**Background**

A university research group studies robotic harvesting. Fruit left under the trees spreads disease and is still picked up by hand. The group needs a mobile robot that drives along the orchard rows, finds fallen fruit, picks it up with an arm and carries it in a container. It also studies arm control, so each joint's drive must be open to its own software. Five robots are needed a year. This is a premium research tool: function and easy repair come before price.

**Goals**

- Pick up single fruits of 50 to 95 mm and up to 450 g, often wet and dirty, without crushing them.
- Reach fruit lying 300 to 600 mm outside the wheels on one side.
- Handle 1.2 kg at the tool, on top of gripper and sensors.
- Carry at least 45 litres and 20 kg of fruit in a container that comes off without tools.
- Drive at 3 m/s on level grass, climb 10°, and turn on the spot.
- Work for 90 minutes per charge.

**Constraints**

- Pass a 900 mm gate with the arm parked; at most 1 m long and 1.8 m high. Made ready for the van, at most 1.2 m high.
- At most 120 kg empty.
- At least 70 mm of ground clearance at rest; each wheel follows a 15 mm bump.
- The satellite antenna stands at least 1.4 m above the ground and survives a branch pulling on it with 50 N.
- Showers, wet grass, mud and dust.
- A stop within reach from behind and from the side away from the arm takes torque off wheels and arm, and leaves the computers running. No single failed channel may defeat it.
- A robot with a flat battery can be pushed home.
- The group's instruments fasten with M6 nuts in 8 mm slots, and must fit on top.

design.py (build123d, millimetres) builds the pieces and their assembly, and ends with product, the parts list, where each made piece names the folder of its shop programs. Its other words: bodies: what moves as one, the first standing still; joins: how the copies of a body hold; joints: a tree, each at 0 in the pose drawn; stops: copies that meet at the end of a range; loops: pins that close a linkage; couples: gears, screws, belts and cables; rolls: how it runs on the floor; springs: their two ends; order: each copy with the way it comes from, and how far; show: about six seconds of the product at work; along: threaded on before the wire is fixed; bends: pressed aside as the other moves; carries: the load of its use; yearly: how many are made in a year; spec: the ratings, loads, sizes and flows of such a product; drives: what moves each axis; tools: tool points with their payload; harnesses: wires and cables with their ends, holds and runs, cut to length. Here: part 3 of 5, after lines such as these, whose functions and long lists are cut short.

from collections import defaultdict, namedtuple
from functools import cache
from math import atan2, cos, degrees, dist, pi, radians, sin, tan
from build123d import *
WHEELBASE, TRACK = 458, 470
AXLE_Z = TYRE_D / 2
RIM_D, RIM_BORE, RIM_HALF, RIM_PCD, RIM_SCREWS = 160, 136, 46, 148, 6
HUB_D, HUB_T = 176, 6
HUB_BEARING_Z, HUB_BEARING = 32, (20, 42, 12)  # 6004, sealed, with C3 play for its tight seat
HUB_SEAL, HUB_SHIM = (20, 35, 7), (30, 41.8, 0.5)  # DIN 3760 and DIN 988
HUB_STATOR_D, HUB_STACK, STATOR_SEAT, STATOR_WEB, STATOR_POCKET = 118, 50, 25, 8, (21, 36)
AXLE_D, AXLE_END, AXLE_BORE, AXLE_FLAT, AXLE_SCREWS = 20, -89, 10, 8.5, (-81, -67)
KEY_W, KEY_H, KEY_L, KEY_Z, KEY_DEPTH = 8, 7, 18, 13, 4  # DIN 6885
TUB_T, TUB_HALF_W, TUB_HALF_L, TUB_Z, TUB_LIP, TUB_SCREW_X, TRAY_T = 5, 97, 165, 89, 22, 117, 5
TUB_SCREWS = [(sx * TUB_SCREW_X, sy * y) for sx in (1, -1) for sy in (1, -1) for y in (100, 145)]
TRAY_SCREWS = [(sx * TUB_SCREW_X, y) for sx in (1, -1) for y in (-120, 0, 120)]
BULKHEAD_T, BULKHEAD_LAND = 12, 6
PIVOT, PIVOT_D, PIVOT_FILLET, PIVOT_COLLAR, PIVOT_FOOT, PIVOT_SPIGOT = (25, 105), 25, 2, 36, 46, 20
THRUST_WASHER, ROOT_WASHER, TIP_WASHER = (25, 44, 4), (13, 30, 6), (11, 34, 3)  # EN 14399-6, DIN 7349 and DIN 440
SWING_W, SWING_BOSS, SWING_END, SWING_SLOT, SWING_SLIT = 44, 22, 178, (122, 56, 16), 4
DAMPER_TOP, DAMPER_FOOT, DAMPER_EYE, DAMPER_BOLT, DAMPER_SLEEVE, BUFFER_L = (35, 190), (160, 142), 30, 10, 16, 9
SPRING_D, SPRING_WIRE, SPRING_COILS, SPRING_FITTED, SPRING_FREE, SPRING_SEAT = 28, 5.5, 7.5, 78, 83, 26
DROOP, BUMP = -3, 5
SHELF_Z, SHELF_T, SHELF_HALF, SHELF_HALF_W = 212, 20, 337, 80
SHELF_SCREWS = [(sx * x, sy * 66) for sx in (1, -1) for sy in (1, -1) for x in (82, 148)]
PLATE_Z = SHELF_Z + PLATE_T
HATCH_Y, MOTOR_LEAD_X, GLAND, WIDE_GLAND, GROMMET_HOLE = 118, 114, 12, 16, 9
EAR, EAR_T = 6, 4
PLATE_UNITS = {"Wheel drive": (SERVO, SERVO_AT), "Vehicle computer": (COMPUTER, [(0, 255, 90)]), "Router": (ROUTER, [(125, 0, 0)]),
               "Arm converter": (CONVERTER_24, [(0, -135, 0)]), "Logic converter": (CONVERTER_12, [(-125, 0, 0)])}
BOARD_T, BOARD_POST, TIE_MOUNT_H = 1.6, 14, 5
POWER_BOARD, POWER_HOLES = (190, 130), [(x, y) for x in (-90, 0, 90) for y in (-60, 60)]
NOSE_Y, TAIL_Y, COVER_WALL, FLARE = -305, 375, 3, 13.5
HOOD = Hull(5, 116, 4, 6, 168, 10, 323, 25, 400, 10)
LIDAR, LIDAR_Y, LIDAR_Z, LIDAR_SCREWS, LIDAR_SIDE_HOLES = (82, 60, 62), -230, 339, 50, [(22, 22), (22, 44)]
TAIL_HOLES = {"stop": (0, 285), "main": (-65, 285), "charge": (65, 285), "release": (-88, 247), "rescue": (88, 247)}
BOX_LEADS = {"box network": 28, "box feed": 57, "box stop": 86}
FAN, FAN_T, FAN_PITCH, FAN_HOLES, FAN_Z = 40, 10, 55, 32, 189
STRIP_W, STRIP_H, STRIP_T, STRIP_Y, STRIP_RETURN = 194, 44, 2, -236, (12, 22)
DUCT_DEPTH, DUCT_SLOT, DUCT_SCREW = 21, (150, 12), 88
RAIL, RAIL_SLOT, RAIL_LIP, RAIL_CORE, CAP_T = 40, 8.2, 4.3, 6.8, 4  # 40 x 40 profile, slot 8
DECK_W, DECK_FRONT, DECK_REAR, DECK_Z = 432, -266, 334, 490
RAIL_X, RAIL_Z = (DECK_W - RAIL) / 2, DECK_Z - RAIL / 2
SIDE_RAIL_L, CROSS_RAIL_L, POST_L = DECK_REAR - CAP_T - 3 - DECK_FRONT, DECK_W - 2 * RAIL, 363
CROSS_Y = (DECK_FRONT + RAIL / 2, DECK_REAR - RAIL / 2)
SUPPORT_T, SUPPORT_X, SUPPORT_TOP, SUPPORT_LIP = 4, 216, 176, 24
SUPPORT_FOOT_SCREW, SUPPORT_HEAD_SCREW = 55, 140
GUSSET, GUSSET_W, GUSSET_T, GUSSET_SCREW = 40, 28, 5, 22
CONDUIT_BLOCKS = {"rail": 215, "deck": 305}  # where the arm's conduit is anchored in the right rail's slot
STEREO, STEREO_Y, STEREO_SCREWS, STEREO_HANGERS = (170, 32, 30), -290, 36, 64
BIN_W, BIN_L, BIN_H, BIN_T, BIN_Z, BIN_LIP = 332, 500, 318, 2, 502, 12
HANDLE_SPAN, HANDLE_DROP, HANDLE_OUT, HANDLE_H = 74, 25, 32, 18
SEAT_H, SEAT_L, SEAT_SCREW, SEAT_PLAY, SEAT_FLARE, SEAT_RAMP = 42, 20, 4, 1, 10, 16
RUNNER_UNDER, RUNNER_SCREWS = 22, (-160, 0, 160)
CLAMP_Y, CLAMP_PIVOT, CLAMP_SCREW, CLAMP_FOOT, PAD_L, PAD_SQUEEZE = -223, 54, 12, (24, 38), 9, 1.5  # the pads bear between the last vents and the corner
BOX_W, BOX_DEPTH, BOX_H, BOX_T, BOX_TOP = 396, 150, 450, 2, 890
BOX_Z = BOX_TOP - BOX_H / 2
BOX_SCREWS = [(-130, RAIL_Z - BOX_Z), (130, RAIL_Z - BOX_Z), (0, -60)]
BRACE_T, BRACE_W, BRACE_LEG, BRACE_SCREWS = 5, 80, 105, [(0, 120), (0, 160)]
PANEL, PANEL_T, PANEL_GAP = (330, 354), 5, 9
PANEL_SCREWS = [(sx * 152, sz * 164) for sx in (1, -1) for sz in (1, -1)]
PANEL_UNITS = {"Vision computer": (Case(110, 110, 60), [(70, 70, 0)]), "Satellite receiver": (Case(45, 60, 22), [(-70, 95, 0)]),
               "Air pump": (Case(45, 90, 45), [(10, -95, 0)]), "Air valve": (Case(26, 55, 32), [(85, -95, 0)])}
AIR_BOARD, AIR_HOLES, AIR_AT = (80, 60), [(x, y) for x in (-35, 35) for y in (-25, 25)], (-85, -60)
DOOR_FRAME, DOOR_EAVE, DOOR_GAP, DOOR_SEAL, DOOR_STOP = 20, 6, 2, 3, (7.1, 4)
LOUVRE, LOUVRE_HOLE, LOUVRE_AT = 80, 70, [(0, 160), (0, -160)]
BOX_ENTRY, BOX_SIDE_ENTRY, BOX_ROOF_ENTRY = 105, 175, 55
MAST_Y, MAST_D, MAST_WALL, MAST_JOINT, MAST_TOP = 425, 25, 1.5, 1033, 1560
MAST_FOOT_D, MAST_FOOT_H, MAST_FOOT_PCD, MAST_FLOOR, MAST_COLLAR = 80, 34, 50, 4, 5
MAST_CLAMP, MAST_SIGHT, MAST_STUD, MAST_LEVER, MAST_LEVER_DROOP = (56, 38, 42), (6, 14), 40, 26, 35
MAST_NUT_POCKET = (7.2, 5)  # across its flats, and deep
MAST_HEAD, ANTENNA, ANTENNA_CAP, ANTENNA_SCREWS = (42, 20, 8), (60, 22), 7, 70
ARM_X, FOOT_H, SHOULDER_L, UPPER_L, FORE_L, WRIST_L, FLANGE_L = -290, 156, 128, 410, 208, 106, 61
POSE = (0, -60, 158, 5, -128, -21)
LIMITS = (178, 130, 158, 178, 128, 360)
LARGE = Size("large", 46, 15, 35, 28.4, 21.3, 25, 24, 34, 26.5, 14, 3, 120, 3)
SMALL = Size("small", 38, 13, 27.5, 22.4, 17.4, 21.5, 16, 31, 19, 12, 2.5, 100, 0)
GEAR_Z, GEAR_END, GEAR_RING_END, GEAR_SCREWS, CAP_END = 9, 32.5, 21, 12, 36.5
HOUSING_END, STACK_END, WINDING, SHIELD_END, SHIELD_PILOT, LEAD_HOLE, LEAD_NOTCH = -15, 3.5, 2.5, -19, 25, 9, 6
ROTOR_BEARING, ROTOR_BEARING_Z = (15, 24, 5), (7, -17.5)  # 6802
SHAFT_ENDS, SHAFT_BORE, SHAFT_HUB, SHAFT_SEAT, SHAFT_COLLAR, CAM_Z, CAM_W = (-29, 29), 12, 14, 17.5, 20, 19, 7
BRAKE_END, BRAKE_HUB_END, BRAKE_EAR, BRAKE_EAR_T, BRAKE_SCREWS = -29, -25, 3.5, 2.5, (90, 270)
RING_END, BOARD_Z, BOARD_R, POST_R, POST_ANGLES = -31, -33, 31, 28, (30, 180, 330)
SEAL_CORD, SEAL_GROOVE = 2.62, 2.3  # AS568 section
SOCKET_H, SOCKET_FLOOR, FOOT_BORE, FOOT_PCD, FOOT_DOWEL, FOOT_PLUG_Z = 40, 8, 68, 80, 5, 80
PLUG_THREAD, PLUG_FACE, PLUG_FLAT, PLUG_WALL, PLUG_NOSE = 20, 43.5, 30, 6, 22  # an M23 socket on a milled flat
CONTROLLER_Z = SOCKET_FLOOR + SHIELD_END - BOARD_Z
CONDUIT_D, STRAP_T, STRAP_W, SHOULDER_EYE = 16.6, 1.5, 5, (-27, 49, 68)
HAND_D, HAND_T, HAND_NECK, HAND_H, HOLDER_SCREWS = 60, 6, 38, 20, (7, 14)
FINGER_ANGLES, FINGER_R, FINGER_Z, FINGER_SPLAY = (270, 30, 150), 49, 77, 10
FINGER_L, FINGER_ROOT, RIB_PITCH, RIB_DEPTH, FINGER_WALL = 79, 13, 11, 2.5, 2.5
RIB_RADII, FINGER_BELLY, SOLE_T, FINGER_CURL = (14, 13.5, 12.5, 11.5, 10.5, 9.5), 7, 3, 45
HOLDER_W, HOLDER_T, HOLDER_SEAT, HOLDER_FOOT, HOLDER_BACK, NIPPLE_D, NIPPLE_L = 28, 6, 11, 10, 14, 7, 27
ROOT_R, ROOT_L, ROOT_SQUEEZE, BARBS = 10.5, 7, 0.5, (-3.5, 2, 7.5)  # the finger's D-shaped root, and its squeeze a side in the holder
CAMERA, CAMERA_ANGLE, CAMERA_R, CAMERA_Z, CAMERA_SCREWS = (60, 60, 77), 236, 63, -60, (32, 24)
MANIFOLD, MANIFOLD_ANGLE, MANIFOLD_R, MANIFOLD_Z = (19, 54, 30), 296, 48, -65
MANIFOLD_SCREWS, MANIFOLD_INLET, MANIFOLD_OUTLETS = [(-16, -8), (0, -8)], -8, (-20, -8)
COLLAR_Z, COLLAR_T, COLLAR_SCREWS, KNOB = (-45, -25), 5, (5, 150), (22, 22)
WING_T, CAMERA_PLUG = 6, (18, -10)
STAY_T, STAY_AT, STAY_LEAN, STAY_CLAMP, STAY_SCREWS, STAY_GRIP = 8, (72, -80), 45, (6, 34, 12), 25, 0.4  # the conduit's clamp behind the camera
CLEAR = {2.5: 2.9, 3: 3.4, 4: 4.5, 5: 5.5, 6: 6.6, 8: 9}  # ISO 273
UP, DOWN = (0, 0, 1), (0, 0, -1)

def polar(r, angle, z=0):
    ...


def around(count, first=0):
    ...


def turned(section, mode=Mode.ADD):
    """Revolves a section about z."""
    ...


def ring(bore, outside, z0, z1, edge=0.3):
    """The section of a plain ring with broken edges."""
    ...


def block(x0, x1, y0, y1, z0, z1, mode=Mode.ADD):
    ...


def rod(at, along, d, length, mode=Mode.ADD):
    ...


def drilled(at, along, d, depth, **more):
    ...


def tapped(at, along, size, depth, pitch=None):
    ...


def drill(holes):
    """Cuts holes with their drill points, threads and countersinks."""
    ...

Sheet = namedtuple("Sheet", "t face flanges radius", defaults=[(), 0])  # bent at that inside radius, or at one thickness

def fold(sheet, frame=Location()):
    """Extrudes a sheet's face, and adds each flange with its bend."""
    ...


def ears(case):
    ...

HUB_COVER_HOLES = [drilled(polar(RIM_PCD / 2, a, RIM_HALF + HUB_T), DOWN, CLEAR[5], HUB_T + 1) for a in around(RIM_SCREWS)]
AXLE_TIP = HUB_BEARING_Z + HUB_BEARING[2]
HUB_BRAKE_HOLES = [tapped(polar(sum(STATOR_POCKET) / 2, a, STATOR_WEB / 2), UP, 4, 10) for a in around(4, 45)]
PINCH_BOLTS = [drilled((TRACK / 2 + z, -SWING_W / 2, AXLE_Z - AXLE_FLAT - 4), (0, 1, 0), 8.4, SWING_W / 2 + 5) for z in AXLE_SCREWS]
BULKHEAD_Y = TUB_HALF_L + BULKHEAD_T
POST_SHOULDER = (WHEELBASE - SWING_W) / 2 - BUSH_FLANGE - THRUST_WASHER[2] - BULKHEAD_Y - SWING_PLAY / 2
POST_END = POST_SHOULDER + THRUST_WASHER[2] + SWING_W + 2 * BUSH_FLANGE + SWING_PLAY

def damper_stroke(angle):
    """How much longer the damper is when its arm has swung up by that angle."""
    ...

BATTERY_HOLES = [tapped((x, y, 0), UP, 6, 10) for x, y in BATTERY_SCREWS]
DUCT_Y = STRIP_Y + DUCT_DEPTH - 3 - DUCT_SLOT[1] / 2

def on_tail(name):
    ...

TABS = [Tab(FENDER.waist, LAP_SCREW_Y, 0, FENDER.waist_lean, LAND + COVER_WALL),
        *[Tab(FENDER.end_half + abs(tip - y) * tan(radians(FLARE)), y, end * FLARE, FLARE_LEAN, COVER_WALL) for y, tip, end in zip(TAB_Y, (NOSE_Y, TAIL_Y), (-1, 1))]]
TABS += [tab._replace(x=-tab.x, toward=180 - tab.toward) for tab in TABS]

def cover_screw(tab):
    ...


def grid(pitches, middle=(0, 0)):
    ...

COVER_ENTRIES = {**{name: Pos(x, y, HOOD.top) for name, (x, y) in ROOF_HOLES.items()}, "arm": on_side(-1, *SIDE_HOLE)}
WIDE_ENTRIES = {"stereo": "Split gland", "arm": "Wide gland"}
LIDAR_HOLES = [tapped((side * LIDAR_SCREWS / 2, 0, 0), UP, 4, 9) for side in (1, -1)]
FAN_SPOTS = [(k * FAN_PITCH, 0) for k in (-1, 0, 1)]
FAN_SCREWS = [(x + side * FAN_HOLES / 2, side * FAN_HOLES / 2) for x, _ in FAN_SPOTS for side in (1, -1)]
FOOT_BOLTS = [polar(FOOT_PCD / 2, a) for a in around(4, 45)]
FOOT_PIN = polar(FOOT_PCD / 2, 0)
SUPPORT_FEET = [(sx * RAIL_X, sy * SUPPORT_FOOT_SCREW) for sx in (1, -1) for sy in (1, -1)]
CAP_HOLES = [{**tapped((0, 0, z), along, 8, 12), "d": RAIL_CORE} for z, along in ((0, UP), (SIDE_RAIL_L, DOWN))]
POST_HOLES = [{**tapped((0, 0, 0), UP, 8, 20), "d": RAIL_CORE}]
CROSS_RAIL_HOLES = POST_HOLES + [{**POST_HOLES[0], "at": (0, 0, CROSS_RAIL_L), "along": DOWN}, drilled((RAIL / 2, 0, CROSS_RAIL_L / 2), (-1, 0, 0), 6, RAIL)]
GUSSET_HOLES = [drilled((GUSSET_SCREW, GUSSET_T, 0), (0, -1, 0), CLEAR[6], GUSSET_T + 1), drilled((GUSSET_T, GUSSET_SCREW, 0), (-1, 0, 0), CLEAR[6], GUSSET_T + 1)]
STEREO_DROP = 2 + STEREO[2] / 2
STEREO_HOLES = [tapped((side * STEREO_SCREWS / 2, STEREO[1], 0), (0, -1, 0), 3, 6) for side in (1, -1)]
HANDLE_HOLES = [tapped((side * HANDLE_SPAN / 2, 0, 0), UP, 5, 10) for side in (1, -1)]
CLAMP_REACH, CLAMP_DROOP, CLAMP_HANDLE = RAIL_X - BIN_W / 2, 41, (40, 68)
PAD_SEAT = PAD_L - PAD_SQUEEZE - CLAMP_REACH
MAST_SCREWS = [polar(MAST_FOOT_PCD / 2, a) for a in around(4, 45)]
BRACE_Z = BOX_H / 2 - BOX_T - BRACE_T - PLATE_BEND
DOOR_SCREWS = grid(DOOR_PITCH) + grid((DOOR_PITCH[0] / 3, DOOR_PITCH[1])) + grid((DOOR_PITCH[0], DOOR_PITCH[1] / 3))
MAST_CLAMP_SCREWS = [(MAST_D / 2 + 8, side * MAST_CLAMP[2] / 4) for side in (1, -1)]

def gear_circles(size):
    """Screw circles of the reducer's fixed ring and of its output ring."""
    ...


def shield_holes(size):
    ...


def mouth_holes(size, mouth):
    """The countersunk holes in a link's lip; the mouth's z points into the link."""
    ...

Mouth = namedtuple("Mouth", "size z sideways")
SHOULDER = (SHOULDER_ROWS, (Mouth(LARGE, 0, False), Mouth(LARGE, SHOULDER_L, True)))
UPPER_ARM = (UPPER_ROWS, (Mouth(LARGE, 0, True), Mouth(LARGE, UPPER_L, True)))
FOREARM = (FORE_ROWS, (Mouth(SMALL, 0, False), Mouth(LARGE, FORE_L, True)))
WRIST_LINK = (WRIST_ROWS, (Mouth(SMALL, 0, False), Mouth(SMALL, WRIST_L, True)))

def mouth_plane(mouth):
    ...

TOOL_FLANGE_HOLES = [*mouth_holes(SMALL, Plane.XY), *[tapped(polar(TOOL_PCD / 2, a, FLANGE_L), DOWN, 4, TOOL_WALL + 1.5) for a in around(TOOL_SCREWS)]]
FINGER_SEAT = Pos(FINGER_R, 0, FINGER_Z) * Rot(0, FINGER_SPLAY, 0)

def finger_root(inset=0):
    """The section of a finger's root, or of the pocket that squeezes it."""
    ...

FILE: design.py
@cache
def make_finger_holder():
    """Its pocket is the finger's ferrule and key: the nipple's nut draws the root in, which squeezes it onto the barbs, and the flat keeps it from turning."""
    def on_seat(x, z):
        spot = (FINGER_SEAT * Pos(x, 0, z)).position
        return spot.X, spot.Z

    with BuildPart() as holder:
        back, knee = HOLDER_BACK + HOLDER_T, HAND_NECK / 2 + 4
        with BuildSketch(Plane.XZ) as side:
            Polygon((3, HAND_H), (knee + 2, HAND_H), on_seat(back, -44), on_seat(back, 0), on_seat(-12, 0), on_seat(-12, -HOLDER_SEAT),
                    on_seat(HOLDER_BACK, -HOLDER_SEAT), on_seat(HOLDER_BACK, -40), (knee, HAND_H + HOLDER_FOOT), (3, HAND_H + HOLDER_FOOT), align=None)
            fillet(side.vertices().filter_by(lambda v: v.X > FINGER_R), 3)
        extrude(amount=HOLDER_W / 2, both=True)
        with BuildSketch():
            Polygon((3, -4), (FINGER_R - 13, -HOLDER_W / 2), (90, -HOLDER_W / 2), (90, HOLDER_W / 2), (FINGER_R - 13, HOLDER_W / 2), (3, 4), align=None)
        extrude(amount=2 * FINGER_Z, mode=Mode.INTERSECT)
        extrude(FINGER_SEAT * finger_root(ROOT_SQUEEZE), ROOT_L, dir=-Plane(FINGER_SEAT).z_dir, mode=Mode.SUBTRACT)
        loft([FINGER_SEAT * Pos(0, 0, -z) * finger_root(ROOT_SQUEEZE * (z - 1)) for z in (-1, 2)], mode=Mode.SUBTRACT)  # lead-in
        with Locations(FINGER_SEAT):
            Hole(4.2)  # for the nipple, and on through the knee for its hose
        with Locations(*[(r, 0, HAND_H + HOLDER_FOOT) for r in HOLDER_SCREWS]):
            Hole(CLEAR[3] / 2, HOLDER_FOOT + 1)
    return holder.part


def finger_outline(wall=0):
    """Half the ribbed outline of a finger, or of its chambers one wall inside it."""
    grooves = [(r - RIB_DEPTH - wall, FINGER_ROOT + k * RIB_PITCH) for k, r in enumerate(RIB_RADII[1:])]
    tip = RIB_RADII[-1] - wall
    with BuildSketch(Plane.YZ) as outline:
        with BuildLine():
            start = (0, FINGER_ROOT) if wall else (0, 0)
            Polyline(start, *([] if wall else [(RIB_RADII[0], 0), (RIB_RADII[0], FINGER_ROOT - 3)]), grooves[0])
            for a, b, r in zip(grooves, grooves[1:], RIB_RADII[1:]):
                ThreePointArc(a, (r - wall, (a[1] + b[1]) / 2), b)
            shoulder = (tip - 3, FINGER_L - 3.5 - wall / 2)
            ThreePointArc(grooves[-1], (tip - 0.5, grooves[-1][1] + 8), shoulder)
            TangentArc((0, FINGER_L - wall), shoulder, tangent=(1, 0))
            Line((0, FINGER_L - wall), start)
        make_face()
    return outline.sketch


def finger_body(wall=0):
    half = finger_outline(wall)
    with BuildPart() as body:
        revolve(half, Axis((0, 0, 0), DOWN), 180)
        extrude(half, FINGER_BELLY, dir=(-1, 0, 0))
        extrude(half.mirror(Plane.XZ), FINGER_BELLY, dir=(-1, 0, 0))
        if not wall:
            extrude(finger_root(), ROOT_L, dir=DOWN)
    return body.part


@cache
def make_finger():
    """The chambered back of a finger, cast round its primed nipple, with its root at its free size; the sole closes it."""
    with BuildPart() as finger:
        add(finger_body())
        add(finger_body(FINGER_WALL), mode=Mode.SUBTRACT)
        turned(NIPPLE_BARB + [(0, FINGER_ROOT + 1), (0, -ROOT_L)], Mode.SUBTRACT)
    return finger.part


def finger_sole_sheet():
    half = Plane.YZ.to_local_coords(finger_outline())
    with BuildSketch() as sole:
        add(half)
        mirror(about=Plane.YZ)
    return Sheet(SOLE_T, sole.sketch)


@cache
def make_finger_sole():
    with BuildPart() as sole:
        fold(finger_sole_sheet())
    return sole.part


NIPPLE_BARB = [(5, -ROOT_L), (5, 1.5 - ROOT_L), (NIPPLE_D / 2, 1.5 - ROOT_L),
               *[(NIPPLE_D / 2 + out, z + up) for z in BARBS for out, up in ((0, 0), (1, 0), (0, 3))], (NIPPLE_D / 2, FINGER_ROOT + 1)]


@cache
def make_nipple(bore=2.5):
    with BuildPart() as nipple:
        turned([(bore / 2, -NIPPLE_L), (3.2, -NIPPLE_L), (3.2, 7 - NIPPLE_L), (4, 7 - NIPPLE_L), (4, -ROOT_L), *NIPPLE_BARB, (bore / 2, FINGER_ROOT + 1)])
    return nipple.part


@cache
def make_fitting():
    with BuildPart() as fitting:
        turned([(1.2, -4), (2.5, -4), (2.5, 0), (4.5, 0), (4.5, 11), (3, 11), (3, 12.5), (4.5, 12.5), (4.5, 14), (1.2, 14)])
    return fitting.part


CAMERA_SEAT = Rot(0, 0, CAMERA_ANGLE) * Pos(CAMERA_R, 0, CAMERA_Z)
MANIFOLD_SEAT = Rot(0, 0, MANIFOLD_ANGLE) * Pos(MANIFOLD_R, 0, MANIFOLD_Z)
CAMERA_HOLES = [tapped((0, side * CAMERA_SCREWS[0] / 2, z), (1, 0, 0), 4, 7) for side in (1, -1) for z in (0, -CAMERA_SCREWS[1])]
MANIFOLD_PORTS = [((MANIFOLD[0] / 2, MANIFOLD_INLET, -MANIFOLD[2] / 2), UP), ((MANIFOLD[0] / 2, MANIFOLD_OUTLETS[1], MANIFOLD[2] / 2), DOWN),
                  ((MANIFOLD[0] / 2, MANIFOLD[1] / 2, 2), (0, -1, 0)), ((MANIFOLD[0] / 2, MANIFOLD_OUTLETS[0], MANIFOLD[2] / 2), DOWN)]
MANIFOLD_HOLES = [*[{**tapped(at, along, 5, 6), "depth": depth} for (at, along), depth in zip(MANIFOLD_PORTS, (18, 14, 48, 14))],
                  *[drilled((MANIFOLD[0], y, z), (-1, 0, 0), CLEAR[3], MANIFOLD[0] + 1) for y, z in MANIFOLD_SCREWS]]


def make_camera_bracket():
    """A collar on the tool flange, with a wing for the camera and a pad for the air manifold."""
    with BuildPart() as bracket:
        turned(ring(0, 2 * (SMALL.r + COLLAR_T), *COLLAR_Z, 0))
        with BuildSketch(Plane(Rot(0, 0, CAMERA_ANGLE) * Rot(90, 0, 0))):
            low = CAMERA_Z - CAMERA_SCREWS[1] - 8
            Polygon((20, COLLAR_Z[0]), (CAMERA_R - 12, COLLAR_Z[0]), (CAMERA_R - WING_T, COLLAR_Z[0] - 6), (CAMERA_R - WING_T, low), (CAMERA_R, low),
                    (CAMERA_R, COLLAR_Z[1]), (20, COLLAR_Z[1]), align=None)
        extrude(amount=CAMERA_SCREWS[0] / 2 + 6, both=True)
        with Locations(MANIFOLD_SEAT):
            block(-14, 0, -21, 6, -MANIFOLD[2] / 2, COLLAR_Z[1] - MANIFOLD_Z)
            for y, z in MANIFOLD_SCREWS:
                rod((0, y, z), (-1, 0, 0), 2.3, 14, Mode.SUBTRACT)
        turned([(0, -100), (SMALL.r + 2.5, -100), (SMALL.r + 2.5, COLLAR_Z[0] - 2), (SMALL.r + 0.15, COLLAR_Z[0] + 1), (SMALL.r + 0.15, 0), (0, 0)], Mode.SUBTRACT)
        with Locations(CAMERA_SEAT):
            for hole in CAMERA_HOLES:
                rod(hole["at"], (-1, 0, 0), CLEAR[4], 7, Mode.SUBTRACT)
        for angle in COLLAR_SCREWS:
            rod((0, 0, sum(COLLAR_Z) / 2), polar(1, angle), CLEAR[4], 50, Mode.SUBTRACT)
            rod(polar(SMALL.r + COLLAR_T - 1, angle, sum(COLLAR_Z) / 2), polar(1, angle), 9, 5, Mode.SUBTRACT)
    return bracket.part


# The conduit lies along z, and leans outward so that it passes the forearm as the wrist bends. Saddle and cap stand 1 mm apart, so that the screws squeeze.
STAY_EYE = Pos(STAY_AT[0], CAMERA_PLUG[1], STAY_AT[1]) * Rot(0, -STAY_LEAN, 0) * Rot(0, 0, 90)


def make_conduit_stay():
    """It hangs on the camera's two lower screws, and takes the conduit's pull and twist off the camera's plug and the hose."""
    _, long, wide = STAY_CLAMP
    back, under, flank = -WING_T - STAY_T, -CAMERA[2] / 2 - 0.5, -CAMERA[1] / 2
    head = [(STAY_EYE * Pos(0, y * long / 2, z * wide / 2)).position for y, z in ((-1, 1), (-1, -1), (1, -1), (1, 1))]
    with BuildPart() as stay:
        with BuildSketch(Plane.XZ.offset(-flank)) as side:
            Polygon((back, under), (CAMERA[0] - 4, under), *[(corner.X, corner.Z) for corner in head], (CAMERA[0] / 2, under - 16), (back, under - 16), align=None)
            fillet(side.vertices().filter_by(lambda v: abs(v.Y - under + 16) < 0.1), 8)
        extrude(amount=10, dir=(0, 1, 0))
        block(back, -WING_T, flank, CAMERA_SCREWS[0] / 2 + 6, under - 8, 6 - CAMERA_SCREWS[1])
        for hole in CAMERA_HOLES[1::2]:
            rod(hole["at"], (-1, 0, 0), CLEAR[4], -back, Mode.SUBTRACT)
        with Locations(STAY_EYE):
            block(flank - CAMERA_PLUG[1], -0.5, -long / 2, long / 2, -wide / 2, wide / 2)
            Cylinder((CONDUIT_D - STAY_GRIP) / 2, 2 * wide, mode=Mode.SUBTRACT)
            for y in (-STAY_SCREWS / 2, STAY_SCREWS / 2):
                rod((0, y, 0), (-1, 0, 0), 2.3, -flank, Mode.SUBTRACT)
    return stay.part


def make_stay_cap():
    cheek, long, wide = STAY_CLAMP
    with BuildPart() as cap:
        with BuildSketch():
            Circle(CONDUIT_D / 2 + 4)
            RectangleRounded(2 * cheek, long, 2)
            Circle((CONDUIT_D - STAY_GRIP) / 2, mode=Mode.SUBTRACT)
            split(bisect_by=Plane.YZ.offset(0.5))
        extrude(amount=wide / 2, both=True)
        for y in (-STAY_SCREWS / 2, STAY_SCREWS / 2):
            rod((0, y, 0), (1, 0, 0), CLEAR[3], cheek, Mode.SUBTRACT)
            rod((cheek, y, 0), (1, 0, 0), 6.5, cheek, Mode.SUBTRACT)
    return cap.part


TOOL_FLANGE_HOLES += [tapped(polar(SMALL.r, a, FLANGE_L + sum(COLLAR_Z) / 2), polar(-1, a), 4, 6) for a in COLLAR_SCREWS]


def make_collar_knob():
    with BuildPart() as knob:
        r, high = KNOB[0] / 2, KNOB[1]
        turned([(0, -8), (2, -8, 0.4), (2, 0), (4, 0), (4, 3), (r, 3, 1.5), (r, high, 2.5), (0, high)])
    return knob.part


def make_air_manifold():
    with BuildPart() as manifold:
        Box(*MANIFOLD, align=(Align.MIN, Align.CENTER, Align.CENTER))
        fillet(manifold.edges().filter_by(Axis.X), 3)
        drill(MANIFOLD_HOLES)
    return manifold.part


def make_wrist_camera():
    """A time-of-flight camera that looks along the tool."""
    deep, wide, long = CAMERA
    with BuildPart() as camera:
        Box(*CAMERA, align=(Align.MIN, Align.CENTER, Align.CENTER))
        chamfer(camera.edges(), 2)
        block(8, deep - 8, 8 - wide / 2, wide / 2 - 8, long / 2 - 1, long / 2, Mode.SUBTRACT)
        rod((deep / 2, 0, long / 2 - 1), UP, 22, 1)
        for side in (1, -1):
            block(14, deep - 14, side * wide / 2, side * (wide / 2 - 0.6), 6 - long / 2, long / 2 - 6, Mode.SUBTRACT)
            for z in (-26, 26):
                rod((deep, side * 20, z), (-1, 0, 0), 4, 5, Mode.SUBTRACT)
        rod((*CAMERA_PLUG, -long / 2), DOWN, 16, 1)
        rod((CAMERA_PLUG[0], 14, -long / 2), DOWN, 8, 4)
        drill(CAMERA_HOLES)
    return camera.part


# ======== Where each copy goes, on which body, and in which order ========
# Screws in tapped metal go in with medium threadlocker, which is not listed as a join
places, bodies = defaultdict(list), defaultdict(list, frame=[])
joins, joints, loops, stops, springs, bends, couples, drives = ([] for _ in range(8))
benches = [[]]  # the steps of the product, and of the groups being built aside


def way(frame, along=UP):
    return [round(v, 6) for v in (frame * Pos(*along)).position - frame.position]


def spot(frame, at=(0, 0, 0)):
    return [round(v, 3) for v in (frame * Pos(*at)).position]


def copy(piece, body, at):
    places[piece].append(at)
    bodies[body].append(f"{piece}-{len(places[piece])}")
    return bodies[body][-1]


def step(copies, come, travel):
    benches[-1].append({"put": copies, "from": list(come), "travel": travel})
    return copies


def put(piece, body, at, come=UP, travel=80, join=None):
    """One copy, which comes from that side of its own frame."""
    name, = step([copy(piece, body, at)], way(at, come), travel)
    if join:
        joins.append([name, *join])
    return name


def fit(piece, body, spots, travel=25):
    """Fasteners; those that point the same way go in at one step."""
    ways = defaultdict(list)
    names = [copy(piece, body, at) for at in spots]
    for name, at in zip(names, spots):
        ways[tuple(way(at))].append(name)
    for come, copies in ways.items():
        step(copies, come, travel)
    return names


def over(frame, holes, grip):
    """Seats of the screws that go into those holes through that thickness."""
    return [frame * Plane(hole["at"], z_dir=-Vector(hole["along"])).offset(grip).location for hole in holes]


def begin():
    benches.append([])


def finish(group, come, travel):
    steps = benches.pop()
    benches[-1].append({"group": group, "steps": steps})
    step([f"@{group}"], come, travel)


def detour(*moves):
    """The last step goes by several straight moves, told from its place outward."""
    benches[-1][-1] = {"put": benches[-1][-1]["put"], "path": [list(move) for move in moves]}


def hinge(name, on, moves, frame, axis=UP, **more):
    joints.append({"name": name, "type": "hinge", "on": on, "moves": moves, "at": spot(frame), "axis": way(frame, axis), **more})


FLIP = Rot(180, 0, 0)
CORNERS = {"rear left": (1, 1), "front left": (1, -1), "rear right": (-1, 1), "front right": (-1, -1)}


def outward(side):
    return Rot(0, 0, 90 - 90 * side)


def hub_frame(sx, sy):
    return Pos(0, sy * WHEELBASE / 2) * outward(sx) * Pos(TRACK / 2, 0, AXLE_Z) * Rot(0, 90, 0)

def build_wheel(corner, hub, sx):
    arm, wheel = f"{corner} arm", f"{corner} wheel"
    begin()
    axle = put("Axle", arm, hub)
    put("Key", arm, hub * Pos(STATOR_SEAT / 2 - KEY_DEPTH, 0, KEY_Z), (1, 0, 0))
    stator = put("Hub stator", arm, hub, travel=100, join=(axle, "press"))
    step([copy("Hub brake", arm, hub), copy("Hub brake disc", wheel, hub)], way(hub), 60)
    fit("ISO4762 M4x16", arm, over(hub, HUB_BRAKE_HOLES, STATOR_WEB), 100)
    potting = copy("Axle potting", arm, hub * Pos(0, 0, AXLE_END))  # round the motor's lead: it shuts the hub's only way in
    benches[-1].append({"put": [potting], "in_place": "poured"})
    joins.append([potting, axle, "glue"])

    def bearing(side, cover):
        seat = side * Pos(0, 0, HUB_BEARING_Z)
        _, outer = step([copy("Hub bearing inner", arm, seat), copy("Hub bearing outer", wheel, seat)], way(side, DOWN), 30)
        joins.append([outer, cover, "press"])

    begin()
    cover = put("Inner hub cover", wheel, hub * FLIP)
    bearing(hub * FLIP, cover)
    put("Hub seal", wheel, hub * FLIP * Pos(0, 0, RIM_HALF + HUB_T - HUB_SEAL[2]), join=(cover, "press"))
    rim = put("Rim", wheel, hub, join=(cover, "glue"))  # both covers lie on anaerobic flange sealant
    fit("ISO7380 M5x16", wheel, over(hub * FLIP, HUB_COVER_HOLES, 0))
    magnets = put("Hub magnet ring", wheel, hub * Pos(0, 0, -HUB_STACK / 2), travel=100, join=(rim, "glue"))
    finish(f"{corner} rotor", way(hub, DOWN), 140)  # its bearing is on the axle before the magnets reach the stator
    tyre = put("Tyre", wheel, hub * (Location() if sx > 0 else FLIP), (0, 0, sx), 130, (rim, "press"))
    joins.append([tyre, rim, "glue"])  # it slides on over wet polyurethane adhesive, which sets in the knurl; 40 N m shears it with 0.01 MPa
    begin()
    cover = put("Outer hub cover", wheel, hub)
    put("Hub shim", wheel, hub * Pos(0, 0, AXLE_TIP), DOWN)
    bearing(hub, cover)
    finish(f"{corner} hub cover", way(hub), 40)  # it pulls off again when a worn tyre is cut away
    joins.append([cover, rim, "glue"])
    fit("ISO7380 M5x16", wheel, over(hub, HUB_COVER_HOLES, 0))
    finish(wheel, way(hub), 60)
    hinge(wheel, arm, wheel, hub, (0, 0, sx))
    # The peak is for turning on the spot. The drives ramp at 2 m/s2, a third of what lifts the front wheels with a full bin.
    drives.append({"joint": wheel, "by": [stator, magnets], "rated": 20, "peak": 40, "speed": 1460, "brake": True})


def build_corner(corner, sx, sy):
    arm, frame = f"{corner} arm", Pos(0, sy * WHEELBASE / 2) * outward(sx)
    post = Pos(sx * PIVOT[0], sy * BULKHEAD_Y, PIVOT[1]) * Rot(-90 * sy, 0, 0)
    root, tip = post * FLIP * Pos(0, 0, BULKHEAD_T), post * Pos(0, 0, POST_END)
    put("Pivot post", "frame", post)
    fit("Heavy washer", "frame", [root])
    fit("ISO4762 M12x35", "frame", [root * Pos(0, 0, ROOT_WASHER[2])], 45)  # class 10.9, drawn to 60 kN
    put("Thrust washer", "frame", post * Pos(0, 0, POST_SHOULDER))
    begin()
    lever = put("Swing arm", arm, frame)
    for side in (1, -1):
        put("Pivot bush", arm, frame * Pos(PIVOT[0], side * SWING_W / 2, PIVOT[1]) * Rot(-90 * side, 0, 0), join=(lever, "press"))
    finish(arm, (0, sy, 0), 70)
    fit("Wide washer", "frame", [tip])
    fit("ISO7380 M10x20", "frame", [tip * Pos(0, 0, TIP_WASHER[2])])
    top, foot = (Vector(sx * x, sy * (BULKHEAD_Y + DAMPER_EYE / 2), z) for x, z in (DAMPER_TOP, DAMPER_FOOT))
    strut = Pos(top) * Rot(0, degrees(atan2(foot.X - top.X, foot.Z - top.Z)), 0)
    tube, piston, spring, buffer, *_ = step([
        copy("Damper", f"{corner} damper", strut), copy("Damper rod", f"{corner} rod", strut), copy("Damper spring", f"{corner} damper", strut * Pos(0, 0, SPRING_SEAT)),
        copy("Damper buffer", f"{corner} rod", strut * Pos(0, 0, SPRING_SEAT + SPRING_FITTED - 3 - BUFFER_L)),
        *[copy("Damper sleeve", body, Pos(at + (0, DAMPER_EYE / 2, 0)) * Rot(90, 0, 0)) for body, at in (("frame", top), (arm, foot))]], UP, 90)
    fit("ISO7380 M10x40", "frame", [Pos(top) * Rot(-90 * sy, 0, 0) * Pos(0, 0, DAMPER_EYE / 2)], 50)
    fit("ISO7380 M10x50", arm, [Pos(foot) * Rot(90 * sy, 0, 0) * Pos(0, 0, DAMPER_EYE / 2)], 60)
    bends.append([buffer, tube])
    hinge(f"{corner} swing", "frame", arm, frame * Pos(PIVOT[0], 0, PIVOT[1]), (0, -1, 0), range=[DROOP, BUMP])
    hinge(f"{corner} damper", "frame", f"{corner} damper", strut, (0, 1, 0))
    joints.append({"name": f"{corner} stroke", "type": "slide", "on": f"{corner} damper", "moves": f"{corner} rod", "at": spot(strut), "axis": way(strut),
                   "range": [damper_stroke(BUMP), damper_stroke(DROOP)]})
    loops.append({"between": [f"{corner} rod", arm], "at": list(foot), "axis": [0, 1, 0]})
    stops.extend({"joint": f"{corner} swing", "at": end, "between": [piston, tube]} for end in (DROOP, BUMP))
    springs.append({"copy": spring, "from": [f"{corner} damper", spot(strut, (0, 0, SPRING_SEAT))], "to": [f"{corner} rod", spot(strut, (0, 0, SPRING_SEAT + SPRING_FITTED))]})
    build_wheel(corner, hub_frame(sx, sy), sx)
    fit("ISO4762 M8x45", arm, over(frame, PINCH_BOLTS, 0), 55)
    joins.append([lever, f"Axle-{len(places['Axle'])}", "clamp"])


def mount_units(units, plate):
    for name, (case, spots) in units.items():
        for x, y, turn in spots:
            at = plate * Pos(x, y) * Rot(0, 0, turn)
            put(name, "frame", at, travel=150)
            fit("ISO7380 M4x8", "frame", [at * ear * Pos(0, 0, EAR_T) for ear in ears(case)])


def mount_board(board, plate, at, holes):
    """A board on standoffs in a plate; at is the plate's far face."""
    spots = [at * Pos(x, y) for x, y in holes]
    joins.extend([post, plate, "press"] for post in fit("Standoff", "frame", spots))
    put(board, "frame", at * Pos(0, 0, BOARD_POST), travel=150)
    fit("ISO7380 M3x6", "frame", [place * Pos(0, 0, BOARD_POST + BOARD_T) for place in spots])


def mount_tie(name, on, at):
    tie_mounts[name] = put("Tie mount", "frame", at, travel=20, join=(on, "glue")), at


def mount_gland(name, at, wall=0, piece="Gland"):
    """In a tapped hole, or through a thin wall with its nut."""
    glands[name] = put(piece, "frame", at, travel=20), at
    if wall:
        put("Gland nut" if piece == "Gland" else "Wide gland nut", "frame", at * FLIP * Pos(0, 0, wall), travel=30)


tie_mounts, glands = {}, {}
STRIP = Pos(0, STRIP_Y, FAN_Z) * Rot(90, 0, 0)
LIDAR_AT, STEREO_AT = Pos(0, LIDAR_Y, LIDAR_Z), Pos(0, STEREO_Y, DECK_Z - RAIL - STEREO_DROP)


def build_vehicle():
    bulkheads = [outward(side) * Pos(0, -TUB_HALF_L) * Rot(90, 0, 0) for side in (1, -1)]
    front = put("Bulkhead", "frame", bulkheads[0])
    sides = [put("Chassis side", "frame", outward(side) * Plane.YZ.offset(TUB_HALF_W - TUB_T).location) for side in (1, -1)]
    rear = put("Bulkhead", "frame", bulkheads[1])
    joins.extend([side, end, "weld"] for side in sides for end in (front, rear))  # MIG fillets outside
    for corner, (sx, sy) in CORNERS.items():
        build_corner(corner, sx, sy)
    begin()
    plate = put("Main plate", "frame", Pos(0, 0, SHELF_Z))
    put("Shelf", "frame", Pos(0, 0, SHELF_Z - SHELF_T), DOWN)
    fit("ISO4762 M6x16", "frame", [Pos(x, y, PLATE_Z) for x, y in SHELF_SCREWS])
    put("Fan duct", "frame", STRIP, (0, -1, 0))
    fit("TAPPING 3.5x13", "frame", [Pos(side * DUCT_SCREW, DUCT_Y, PLATE_Z) for side in (1, -1)])
    put("Fan strip", "frame", STRIP)
    fit("Fan", "frame", [STRIP * Pos(x, y, STRIP_T) for x, y in FAN_SPOTS], 80)
    fit("TAPPING 2.9x19", "frame", [STRIP * Pos(x, y, STRIP_T + FAN_T) for x, y in FAN_SCREWS])
    for corner, (sx, sy) in CORNERS.items():
        mount_gland(corner, Pos(sx * MOTOR_LEAD_X, sy * WHEELBASE / 2, PLATE_Z))
    mount_board("Power board", plate, Pos(0, 0, SHELF_Z), POWER_HOLES)
    finish("main plate", UP, 100)
    fit("ISO7380 M5x10", "frame", [Pos(x, y, PLATE_Z) for x, y in TUB_SCREWS])
    begin()
    put("Battery tray", "frame", Pos(0, 0, TUB_Z - TRAY_T))
    put("Battery", "frame", Pos(0, 0, TUB_Z))
    fit("ISO7380 M6x12", "frame", over(Pos(0, 0, TUB_Z), BATTERY_HOLES, TRAY_T))
    finish("battery", DOWN, 120)  # with the wheels on blocks
    fit("ISO7380 M5x10", "frame", [Pos(x, y, TUB_Z - TRAY_T) * FLIP for x, y in TRAY_SCREWS])
    mount_units(PLATE_UNITS, Pos(0, 0, PLATE_Z))
    mount_tie("computer", plate, Pos(22, 162, PLATE_Z))


TAIL_UNITS = dict(zip(TAIL_HOLES, ("Stop button", "Main switch", "Charge socket", "Release switch", "Rescue socket")))


def build_covers():
    begin()
    rear = put("Rear cover", "frame", Location())
    put("Seam seal", "frame", Location(), UP, 40, (rear, "glue"))
    for name, piece in TAIL_UNITS.items():
        put(piece, "frame", on_tail(name))
        put("Panel nut", "frame", on_tail(name) * FLIP * Pos(0, 0, COVER_WALL), travel=40)
    for name, at in COVER_ENTRIES.items():
        mount_gland(name, at, COVER_WALL, WIDE_ENTRIES.get(name, "Gland"))
    for name, x in BOX_LEADS.items():
        mount_tie(f"{name} tie", rear, Pos(x, TAIL_Y - HOOD.setback, HOOD.brow) * Rot(-HOOD.slope, 0, 0) * Pos(0, -90))
    for name, x in (("stop", 0), ("switch", -30), ("release", -60)):
        mount_tie(name, rear, Pos(x, 185, HOOD.top - COVER_WALL) * FLIP)
    finish("rear cover", (0, 1, 0), 280)
    begin()
    put("Front cover", "frame", Location())
    step([copy("Lidar", "frame", LIDAR_AT), copy("Lidar window", "frame", LIDAR_AT)], UP, 80)
    fit("ISO7380 M4x10", "frame", over(LIDAR_AT, LIDAR_HOLES, COVER_WALL))
    finish("front cover", (0, -1, 0), 450)
    detour((0, 0, 12), (0, -450, 0))
    for tab in TABS:  # one screw a side goes through both covers
        fit("ISO7380 M4x12" if tab.grip > COVER_WALL else "ISO7380 M4x8", "frame", [cover_screw(tab)])


def slot_nuts(spots, travel):
    """Each slides in along its own x."""
    for at in sorted(spots, key=lambda at: at.position.dot(Vector(way(at, (1, 0, 0))))):
        put("Slot nut", "frame", at, (1, 0, 0), travel)


BOX = Plane((0, DECK_REAR, BOX_Z), (-1, 0, 0), (0, 1, 0)).location
PANEL_AT = BOX * Pos(0, 0, BOX_T + PANEL_GAP)
ALONG_Y = Rot(0, 0, 90)


def build_deck():
    for piece, side in (("Right support", -1), ("Left support", 1)):  # one shape, anodised clear and black
        put(piece, "frame", Plane((side * SUPPORT_X, 0, 0), (0, -side, 0), (-side, 0, 0)).location, (0, 1, 0), 200)
    fit("ISO4762 M6x16", "frame", [Pos(x, y, SHELF_Z + SUPPORT_T) for x, y in SUPPORT_FEET])
    under = DECK_Z - RAIL
    heads = [Pos(x, y, under) * ALONG_Y * FLIP for x, y in grid((2 * RAIL_X, 2 * SUPPORT_HEAD_SCREW))]
    seats = [Pos(x, y, DECK_Z) * ALONG_Y for x, y in grid((2 * RAIL_X, BIN_L + 2 * SEAT_SCREW))]
    clamps = [Pos(x, y, DECK_Z) * ALONG_Y for x, y in grid((2 * RAIL_X, 2 * CLAMP_SCREW), (0, CLAMP_Y))]
    runners = [Pos(side * RAIL_X, y, DECK_Z) * ALONG_Y for side in (1, -1) for y in RUNNER_SCREWS]
    gussets = [Plane((side * CROSS_RAIL_L / 2, DECK_REAR - RAIL, RAIL_Z), (-side, 0, 0), (0, 0, side)).location for side in (1, -1)]
    stereo = [Pos(side * STEREO_HANGERS / 2, CROSS_Y[0], under) * FLIP for side in (1, -1)]
    begin()
    for y in CROSS_Y:
        put("Cross rail", "frame", Pos(-CROSS_RAIL_L / 2, y, RAIL_Z) * Rot(0, 90, 0))
    begin()
    put("Post", "frame", Pos(0, CROSS_Y[1], DECK_Z))
    fit("ISO7380 M8x20", "frame", over(Pos(0, CROSS_Y[1], DECK_Z), POST_HOLES, RAIL_LIP))
    finish("post", (1, 0, 0), 220)
    slot_nuts(stereo + [BOX * Pos(x, y) * Rot(0, 0, 0 if x else 90) for x, y in BOX_SCREWS + BRACE_SCREWS], 360)
    for at in gussets:  # the side rail slides over the second nut, which is left loose until then
        put("Slot nut", "frame", at * Pos(GUSSET_SCREW, 0) * Rot(-90, 0, 0), (-1, 0, 0), 40)
        put("Gusset", "frame", at, (0, 1, 0), 20)
        fit("ISO7380 M6x16", "frame", over(at, GUSSET_HOLES, 0), 60)
        put("Slot nut", "frame", at * Plane((0, GUSSET_SCREW, 0), (0, 1, 0), (1, 0, 0)).location, DOWN, 20)
    fit("ISO7380 M8x20", "frame", [at for rail_at in places["Cross rail"] for at in over(rail_at, CROSS_RAIL_HOLES[:2], RAIL_LIP)])
    rails = [put("Side rail", "frame", Pos(side * RAIL_X, DECK_FRONT, RAIL_Z) * Rot(-90, 0, 0), travel=620) for side in (1, -1)]
    slot_nuts(heads + seats + clamps + runners, 620)
    for name, y in CONDUIT_BLOCKS.items():
        at = Pos(-DECK_W / 2, y, RAIL_Z) * Rot(0, -90, 0)
        tie_mounts[name] = put("Tie block", "frame", at, (0, 1, 0), 140, (rails[1], "clamp")), at
    for at in places["Side rail"]:
        fit("Rail cap", "frame", [at * FLIP, at * Pos(0, 0, SIDE_RAIL_L)])
        fit("ISO7380 M8x12", "frame", over(at, CAP_HOLES, CAP_T / 2))
    begin()
    put("Stereo bracket", "frame", Pos(0, STEREO_Y + STEREO[1] + 4, under - 2))
    put("Stereo camera", "frame", STEREO_AT, (0, -1, 0))
    fit("ISO7380 M3x6", "frame", over(STEREO_AT, STEREO_HOLES, 2))
    finish("stereo camera", DOWN, 40)
    fit("ISO7380 M6x12", "frame", [at * Pos(0, 0, 2) for at in stereo])
    for sx, sy in CORNERS.values():
        put("Bin seat A" if sx == sy else "Bin seat B", "frame", Pos(sx * BIN_W / 2, sy * BIN_L / 2, DECK_Z) * outward(sx))
    fit("Washer M6", "frame", [at * Pos(0, 0, 6) for at in seats], 60)
    fit("ISO4762 M6x16", "frame", [at * Pos(0, 0, 7.6) for at in seats], 60)
    fit("Bin runner", "frame", [Pos(side * RAIL_X, 0, DECK_Z) * outward(side) for side in (1, -1)], 60)
    fit("Washer M6", "frame", [at * Pos(0, 0, BIN_Z - DECK_Z) for at in runners])
    fit("ISO7380 M6x25", "frame", [at * Pos(0, 0, BIN_Z - DECK_Z + 1.6) for at in runners], 40)
    for name, side in (("left clamp", 1), ("right clamp", -1)):
        pivot = Pos(side * RAIL_X, CLAMP_Y, DECK_Z + CLAMP_PIVOT) * outward(side)
        base, lever, *_ = step([copy("Clamp base", "frame", pivot * Pos(0, 0, -CLAMP_PIVOT)), copy("Clamp lever", name, pivot),
                                copy("Clamp pad", name, pivot * Pos(PAD_SEAT, 0) * Rot(0, -90, 0)), copy("Clamp grip", name, pivot * Rot(0, 90 + CLAMP_DROOP, 0))], UP, 60)
        hinge(name, "frame", name, pivot, (0, -1, 0), range=[0, 70], holds_by=[lever, base])
    fit("ISO7380 M6x12", "frame", [at * Pos(0, 0, 3) for at in clamps], 70)
    for name, on, side in zip(("lidar lead", "stereo lead"), rails, (1, -1)):
        mount_tie(name, on, Pos(side * CROSS_RAIL_L / 2, -30, RAIL_Z) * Rot(0, -90 * side, 0))
    finish("deck", UP, 60)
    fit("Washer M6", "frame", [at * Pos(0, 0, SUPPORT_T) for at in heads])
    fit("ISO4762 M6x16", "frame", [at * Pos(0, 0, SUPPORT_T + 1.6) for at in heads])


BOX_ENTRIES = {**{name: BOX * Pos(side * BOX_W / 2, -side * BOX_SIDE_ENTRY, BOX_ENTRY) * Rot(0, 90 * side, 0) for name, side in (("camera", 1), ("stop", -1))},
               "roof": Pos(BOX_ROOF_ENTRY, DECK_REAR + BOX_ENTRY, BOX_TOP),
               **{name: Pos(x, DECK_REAR + BOX_ENTRY, BOX_TOP - BOX_H) * FLIP for name, x in BOX_LEADS.items()}}
MAST_HEAD_AT = Pos(0, MAST_Y, MAST_TOP)


def build_rear_box():
    foot = Pos(0, MAST_Y, BOX_TOP)
    begin()
    box = put("Rear box", "frame", BOX)
    walls = [put("Box side", "frame", BOX * outward(side) * Plane((BOX_W / 2, 0, BOX_T), (0, -1, 0), (-1, 0, 0)).location, DOWN, 30, (box, "weld")) for side in (1, -1)]
    inside = BOX * Pos(0, 0, BOX_DEPTH - DOOR_EAVE - BOX_T - DOOR_STOP[1])
    begin()
    rim = put("Door frame", "frame", inside)
    joins.extend([stop, rim, "press"] for stop in fit("Door standoff", "frame", [inside * Pos(*at) for at in DOOR_SCREWS]))
    finish("door frame", (0, 1, 0), 30)
    joins.extend([rim, wall, "weld"] for wall in (box, *walls))  # TIG; these seams and those of the sides run unbroken, so the box is watertight
    put("Roof brace", "frame", BOX * Pos(0, BRACE_Z - BRACE_LEG, BOX_T))
    detour((0, 0, -30), (0, 160, 0))
    socket = put("Mast foot", "frame", foot, join=(box, "glue"))  # bedded on polyurethane sealant
    fit("TAPPING 3.5x19", "frame", [foot * Pos(x, y, -BOX_T - BRACE_T) * FLIP for x, y, _ in MAST_SCREWS], 50)
    for name, piece, wall in (("camera", "Conduit grommet", walls[0]), ("roof", "Antenna grommet", box)):
        put(piece, "frame", BOX_ENTRIES[name], join=(wall, "snap"))
    for name in BOX_LEADS:
        mount_gland(f"{name} floor", BOX_ENTRIES[name], BOX_T)
    fit("Panel spacer", "frame", [BOX * Pos(x, y, BOX_T) for x, y in PANEL_SCREWS], 160)  # the box lies on its front
    put("Box panel", "frame", PANEL_AT, travel=160)
    fit("ISO7380 M5x16", "frame", [BOX * Pos(x, y) * FLIP for x, y in PANEL_SCREWS])
    finish("rear box", (0, 1, 0), 60)
    fit("ISO7380 M6x12", "frame", [BOX * Pos(x, y, BOX_T) for x, y in BOX_SCREWS])
    fit("ISO7380 M6x16", "frame", [BOX * Pos(x, y, BOX_T + BRACE_T) for x, y in BRACE_SCREWS])
    mount_board("Air board", "Box panel-1", PANEL_AT * Pos(*AIR_AT), AIR_HOLES)
    mount_units(PANEL_UNITS, PANEL_AT * Pos(0, 0, PANEL_T))
    mount_tie("valve", "Box panel-1", PANEL_AT * Pos(20, -18, PANEL_T) * ALONG_Y)
    put("Stop button", "frame", BOX_ENTRIES["stop"])
    put("Panel nut", "frame", BOX_ENTRIES["stop"] * FLIP * Pos(0, 0, BOX_T), travel=40)
    mount_tie("box wall", walls[1], BOX * Pos(BOX_T - BOX_W / 2, 30, BOX_ENTRY) * Rot(0, 90, 0))
    put("Door seal", "frame", inside * Pos(0, 0, BOX_T), travel=30, join=(rim, "glue"))
    begin()
    face = BOX * Pos(0, 0, BOX_DEPTH - DOOR_EAVE)
    door = put("Box door", "frame", face * FLIP)
    for at in LOUVRE_AT:
        put("Louvre", "frame", face * Pos(*at), travel=20, join=(door, "snap"))
    put("Handle", "frame", face)
    fit("ISO7380 M5x10", "frame", over(face, HANDLE_HOLES, BOX_T))
    finish("door", (0, 1, 0), 50)
    fit("ISO7380 M4x8", "frame", [face * Pos(*at) for at in DOOR_SCREWS])
    lower = put("Lower mast", "frame", foot * Pos(0, 0, MAST_FLOOR), join=(socket, "glue"))
    coupling = Pos(0, MAST_Y, MAST_JOINT)
    clamp = put("Mast clamp", "frame", coupling, join=(lower, "clamp"))
    upper = put("Upper mast", "frame", coupling, join=(clamp, "clamp"))
    heads, (pocket, back) = ([coupling * Pos(x, -side * MAST_CLAMP[1] / 2, z) * Rot(90 * side, 0, 0) for x, z in MAST_CLAMP_SCREWS] for side in (1, -1))
    fit("Nut M4", "frame", [pocket * Pos(0, 0, -MAST_NUT_POCKET[1])])
    for piece, at in zip(("Mast lever", "ISO4762 M4x45", "Nut M4"), (*heads, back)):
        fit("Washer M4", "frame", [at])
        fit(piece, "frame", [at * Pos(0, 0, 0.8) * Rot(0, 0, -MAST_LEVER_DROOP)], 55)
    put("Mast head", "frame", MAST_HEAD_AT, join=(upper, "glue"))
    put("Antenna", "frame", MAST_HEAD_AT * Pos(0, 0, MAST_HEAD[2]))
    fit("TAPPING 2.9x9.5", "frame", [MAST_HEAD_AT * Pos(side * ANTENNA_SCREWS / 2, 0, MAST_HEAD[2] + 3) for side in (1, -1)])


def build_bin():
    begin()
    floor = put("Bin floor", "bin", Pos(0, 0, BIN_Z))
    sides = [put("Bin side", "bin", Rot(0, 0, turn) * Pos(0, BIN_T - BIN_W / 2, BIN_Z) * Rot(90, 0, 0), join=(floor, "weld")) for turn in (90, 270)]  # deburred, then TIG
    ends = [put("Bin end", "bin", Rot(0, 0, turn) * Pos(0, BIN_T - BIN_L / 2, BIN_Z) * Rot(90, 0, 0), join=(floor, "weld")) for turn in (0, 180)]
    joins.extend([end, side, "weld"] for end in ends for side in sides)
    for wall in places["Bin end"]:
        at = wall * Pos(0, BIN_H - HANDLE_DROP, BIN_T)
        put("Handle", "bin", at)
        fit("ISO7380 M5x10", "bin", over(at, HANDLE_HOLES, BIN_T))
    finish("bin", UP, 400)
    joints.append({"name": "bin", "type": "slide", "on": "frame", "moves": "bin", "at": [0, 0, BIN_Z], "axis": list(UP), "range": [0, 80], "loose": True,
                   "after": {"left clamp": 70, "right clamp": 70}})


# The arm's frames as posed: each link's z runs along it, and each joint's z points to its output.
FOOT = Pos(ARM_X, 0, SHELF_Z)
SIDEWAYS = Rot(0, 90, 0)
SHOULDER_AT = FOOT * Pos(0, 0, FOOT_H) * Rot(0, 0, POSE[0])
UPPER_AT = SHOULDER_AT * Pos(0, 0, SHOULDER_L) * Rot(POSE[1], 0, 0)
FORE_AT = UPPER_AT * Pos(0, 0, UPPER_L) * Rot(POSE[2], 0, 0)
WRIST_AT = FORE_AT * Pos(0, 0, FORE_L) * Rot(0, 0, POSE[3])
HAND_AT = WRIST_AT * Pos(0, 0, WRIST_L) * Rot(POSE[4], 0, 0)
FLANGE_AT = HAND_AT * Pos(0, 0, WRIST_L) * Rot(0, 0, POSE[5])
TOOL = FLANGE_AT * Pos(0, 0, FLANGE_L)
Axle = namedtuple("Axle", "name size frame body link link_at mouths")
ARM = [Axle("J1", LARGE, FOOT * Pos(0, 0, FOOT_H), "shoulder", "Shoulder", SHOULDER_AT, SHOULDER[1]),
       Axle("J2", LARGE, SHOULDER_AT * Pos(0, 0, SHOULDER_L) * SIDEWAYS, "upper arm", "Upper arm", UPPER_AT * Rot(0, 0, 180), UPPER_ARM[1]),
       Axle("J3", LARGE, UPPER_AT * Pos(0, 0, UPPER_L) * Rot(0, 0, 180) * SIDEWAYS, "forearm", "Forearm", FORE_AT * Pos(0, 0, FORE_L) * FLIP, FOREARM[1][::-1]),
       Axle("J4", SMALL, FORE_AT * Pos(0, 0, FORE_L) * Rot(0, 0, 180), "inner wrist", "Wrist link", WRIST_AT * Rot(0, 0, 180), WRIST_LINK[1]),
       Axle("J5", SMALL, WRIST_AT * Pos(0, 0, WRIST_L) * Rot(0, 0, 180) * SIDEWAYS, "outer wrist", "Wrist link", HAND_AT * Pos(0, 0, WRIST_L) * FLIP, WRIST_LINK[1][::-1]),
       Axle("J6", SMALL, HAND_AT * Pos(0, 0, WRIST_L) * Rot(0, 0, 180), "hand", "Tool flange", FLANGE_AT, (Mouth(SMALL, 0, False),))]
# Rated: motor x ratio x 77%, within the reducer's limit for mean torque. Peak: within its repeated peak.
# A large brake holds 85 N m at its joint, 1.8 x what J2 bears with the rated load, and slips below the reducer's momentary limit of 112.
RATINGS = {LARGE: {"rated": 50, "peak": 70, "speed": 180}, SMALL: {"rated": 13, "peak": 34, "speed": 225}}


def motor_frame(axle):
    return axle.frame * Pos(0, 0, -axle.size.back)


def build_actuator(axle, fixed, turn, limit):
    size, frame, motor, moving, rotor = axle.size, axle.frame, motor_frame(axle), axle.body, f"{axle.name} rotor"
    output = axle.link_at * mouth_plane(axle.mouths[0]).location

    def bearing(z, come):
        inner, outer = step([copy("Rotor bearing inner", rotor, motor * Pos(0, 0, z)), copy("Rotor bearing outer", fixed, motor * Pos(0, 0, z))], way(frame, come), 50)
        return inner, outer

    begin()
    housing = put(f"Housing {size.name}", fixed, frame)
    stator = put(f"Stator {size.name}", fixed, motor, DOWN, join=(housing, "glue"))
    front = bearing(ROTOR_BEARING_Z[0], DOWN)
    begin()
    shaft = put("Rotor shaft", rotor, motor)
    magnets = put(f"Rotor {size.name}", rotor, motor, DOWN, join=(shaft, "press"))
    put("Tube bush", rotor, motor * Pos(0, 0, SHAFT_ENDS[0]), DOWN, 20, (shaft, "press"))
    finish(rotor, way(frame, DOWN), 60)
    rear = bearing(ROTOR_BEARING_Z[1], DOWN)
    put("Wave washer", fixed, motor * Pos(0, 0, ROTOR_BEARING_Z[1] - 0.6), DOWN)
    shield = put(f"End shield {size.name}", fixed, motor, DOWN)
    put("Lead bush", fixed, motor * Pos(*shield_holes(size)[-1]["at"]), DOWN, 20, (shield, "glue"))
    joins.extend([[front[0], shaft, "press"], [rear[0], shaft, "press"], [front[1], housing, "press"]])
    posts = [motor * Pos(*polar(POST_R, a, SHIELD_END)) * FLIP for a in POST_ANGLES]
    fit("Board post", fixed, posts)
    _, disc = step([copy(f"Brake {size.name}", fixed, motor), copy(f"Brake disc {size.name}", rotor, motor)], way(frame, DOWN), 30)
    fit("ISO7380 M2.5x6", fixed, over(motor, shield_holes(size)[3:5], BRAKE_EAR_T))
    put("Motor encoder ring", rotor, motor, DOWN, join=(shaft, "glue"))
    _, _, spline, cam = step([copy(f"Flexspline {size.name}", fixed, motor), copy(f"Output bearing {size.name}", fixed, motor),
                              copy(f"Circular spline {size.name}", moving, output), copy(f"Wave generator {size.name}", rotor, motor)], way(frame), 30)
    joins.extend([[disc, shaft, "press"], [cam, shaft, "press"]])
    fit(f"ISO4762 M{size.screw}x16", fixed, [motor * Pos(*polar(gear_circles(size)[0], a, GEAR_RING_END)) for a in around(GEAR_SCREWS)])
    put(f"Joint seal {size.name}", fixed, frame * Pos(0, 0, 3 - SEAL_CORD), join=(housing, "press"))
    cap = put(f"Output cap {size.name}", moving, output)
    fit(f"ISO4762 M{size.screw}x10", moving, [output * Pos(*polar(gear_circles(size)[1], a, CAP_END)) for a in around(GEAR_SCREWS)])
    tube = put(f"Cable tube {size.name}", moving, output, join=(cap, "press"))
    put("Output encoder ring", moving, output * Pos(0, 0, RING_END - size.back), DOWN, join=(tube, "glue"))
    put("Drive board", fixed, motor * Pos(0, 0, BOARD_Z - BOARD_T), DOWN)
    fit("ISO7380 M2.5x6", fixed, [at * Pos(0, 0, SHIELD_END - BOARD_Z + BOARD_T) for at in posts])
    finish(f"{axle.name} actuator", way(frame), 50)
    sense = -1 if axle.name in ("J3", "J5") else 1  # these two actuators face the other way
    unfolded = {"after": {"J3": 90 - POSE[2]}} if axle.name == "J5" else {}  # no lock, but the folded arm is in the hand's way
    hinge(axle.name, fixed, moving, frame, (0, 0, sense), range=[-limit - turn, limit - turn], **unfolded)
    hinge(rotor, fixed, rotor, frame, (0, 0, sense))
    couples.append({"follows": rotor, "drive": axle.name, "ratio": size.ratio + 1, "between": [cam, spline], "unit": True})  # the rigid ring is the output
    drives.append({"joint": axle.name, "by": [stator, magnets], **RATINGS[size], "brake": True})


def build_arm():
    put("Dowel", "frame", FOOT * Pos(FOOT_PIN[0], 0, -10), join=("Shelf-1", "press"))
    begin()
    put("Foot socket", "frame", FOOT)
    posts = [FOOT * Pos(*polar(POST_R, a, SOCKET_FLOOR)) for a in POST_ANGLES]
    fit("Controller post", "frame", posts, 50)
    put("Controller board", "frame", FOOT * Pos(0, 0, CONTROLLER_Z))
    fit("ISO7380 M2.5x6", "frame", [at * Pos(0, 0, CONTROLLER_Z - SOCKET_FLOOR + BOARD_T) for at in posts])
    finish("foot socket", UP, 40)
    put("Foot tube", "frame", FOOT, travel=20)
    put("Arm socket", "frame", FOOT * Pos(0, PLUG_FACE, FOOT_PLUG_Z) * Rot(-90, 0, 0), travel=30)
    fit("ISO4762 M6x70", "frame", [FOOT * Pos(x, y, -SHELF_T) * FLIP for x, y, _ in FOOT_BOLTS], 80)
    fixed, shell = "frame", "Foot tube-1"
    for axle, turn, limit in zip(ARM, POSE, LIMITS):
        build_actuator(axle, fixed, turn, limit)
        fit("ISO10642 M3x8", fixed, over(axle.frame * FLIP, mouth_holes(axle.size, Plane.XY), -0.19), 10)
        link, = step([copy(axle.link, axle.body, axle.link_at)], way(axle.frame), 42)
        fit("ISO10642 M3x8", axle.body, over(axle.link_at, mouth_holes(axle.size, mouth_plane(axle.mouths[0])), -0.19), 10)
        put(f"Sleeve {axle.size.name}", fixed, axle.frame, (-1, 0, 0), 100, (shell, "clamp"))
        fixed, shell = axle.body, link
    strap = copy("Shoulder strap", "shoulder", SHOULDER_AT)
    benches[-1].append({"put": [strap], "in_place": "tied"})
    joins.append([strap, "Shoulder-1", "tie"])


FINGERS = [TOOL * Rot(0, 0, angle) * FINGER_SEAT for angle in FINGER_ANGLES]

FITTINGS = [TOOL * MANIFOLD_SEAT * Plane(at, z_dir=-Vector(along)).location for at, along in MANIFOLD_PORTS]
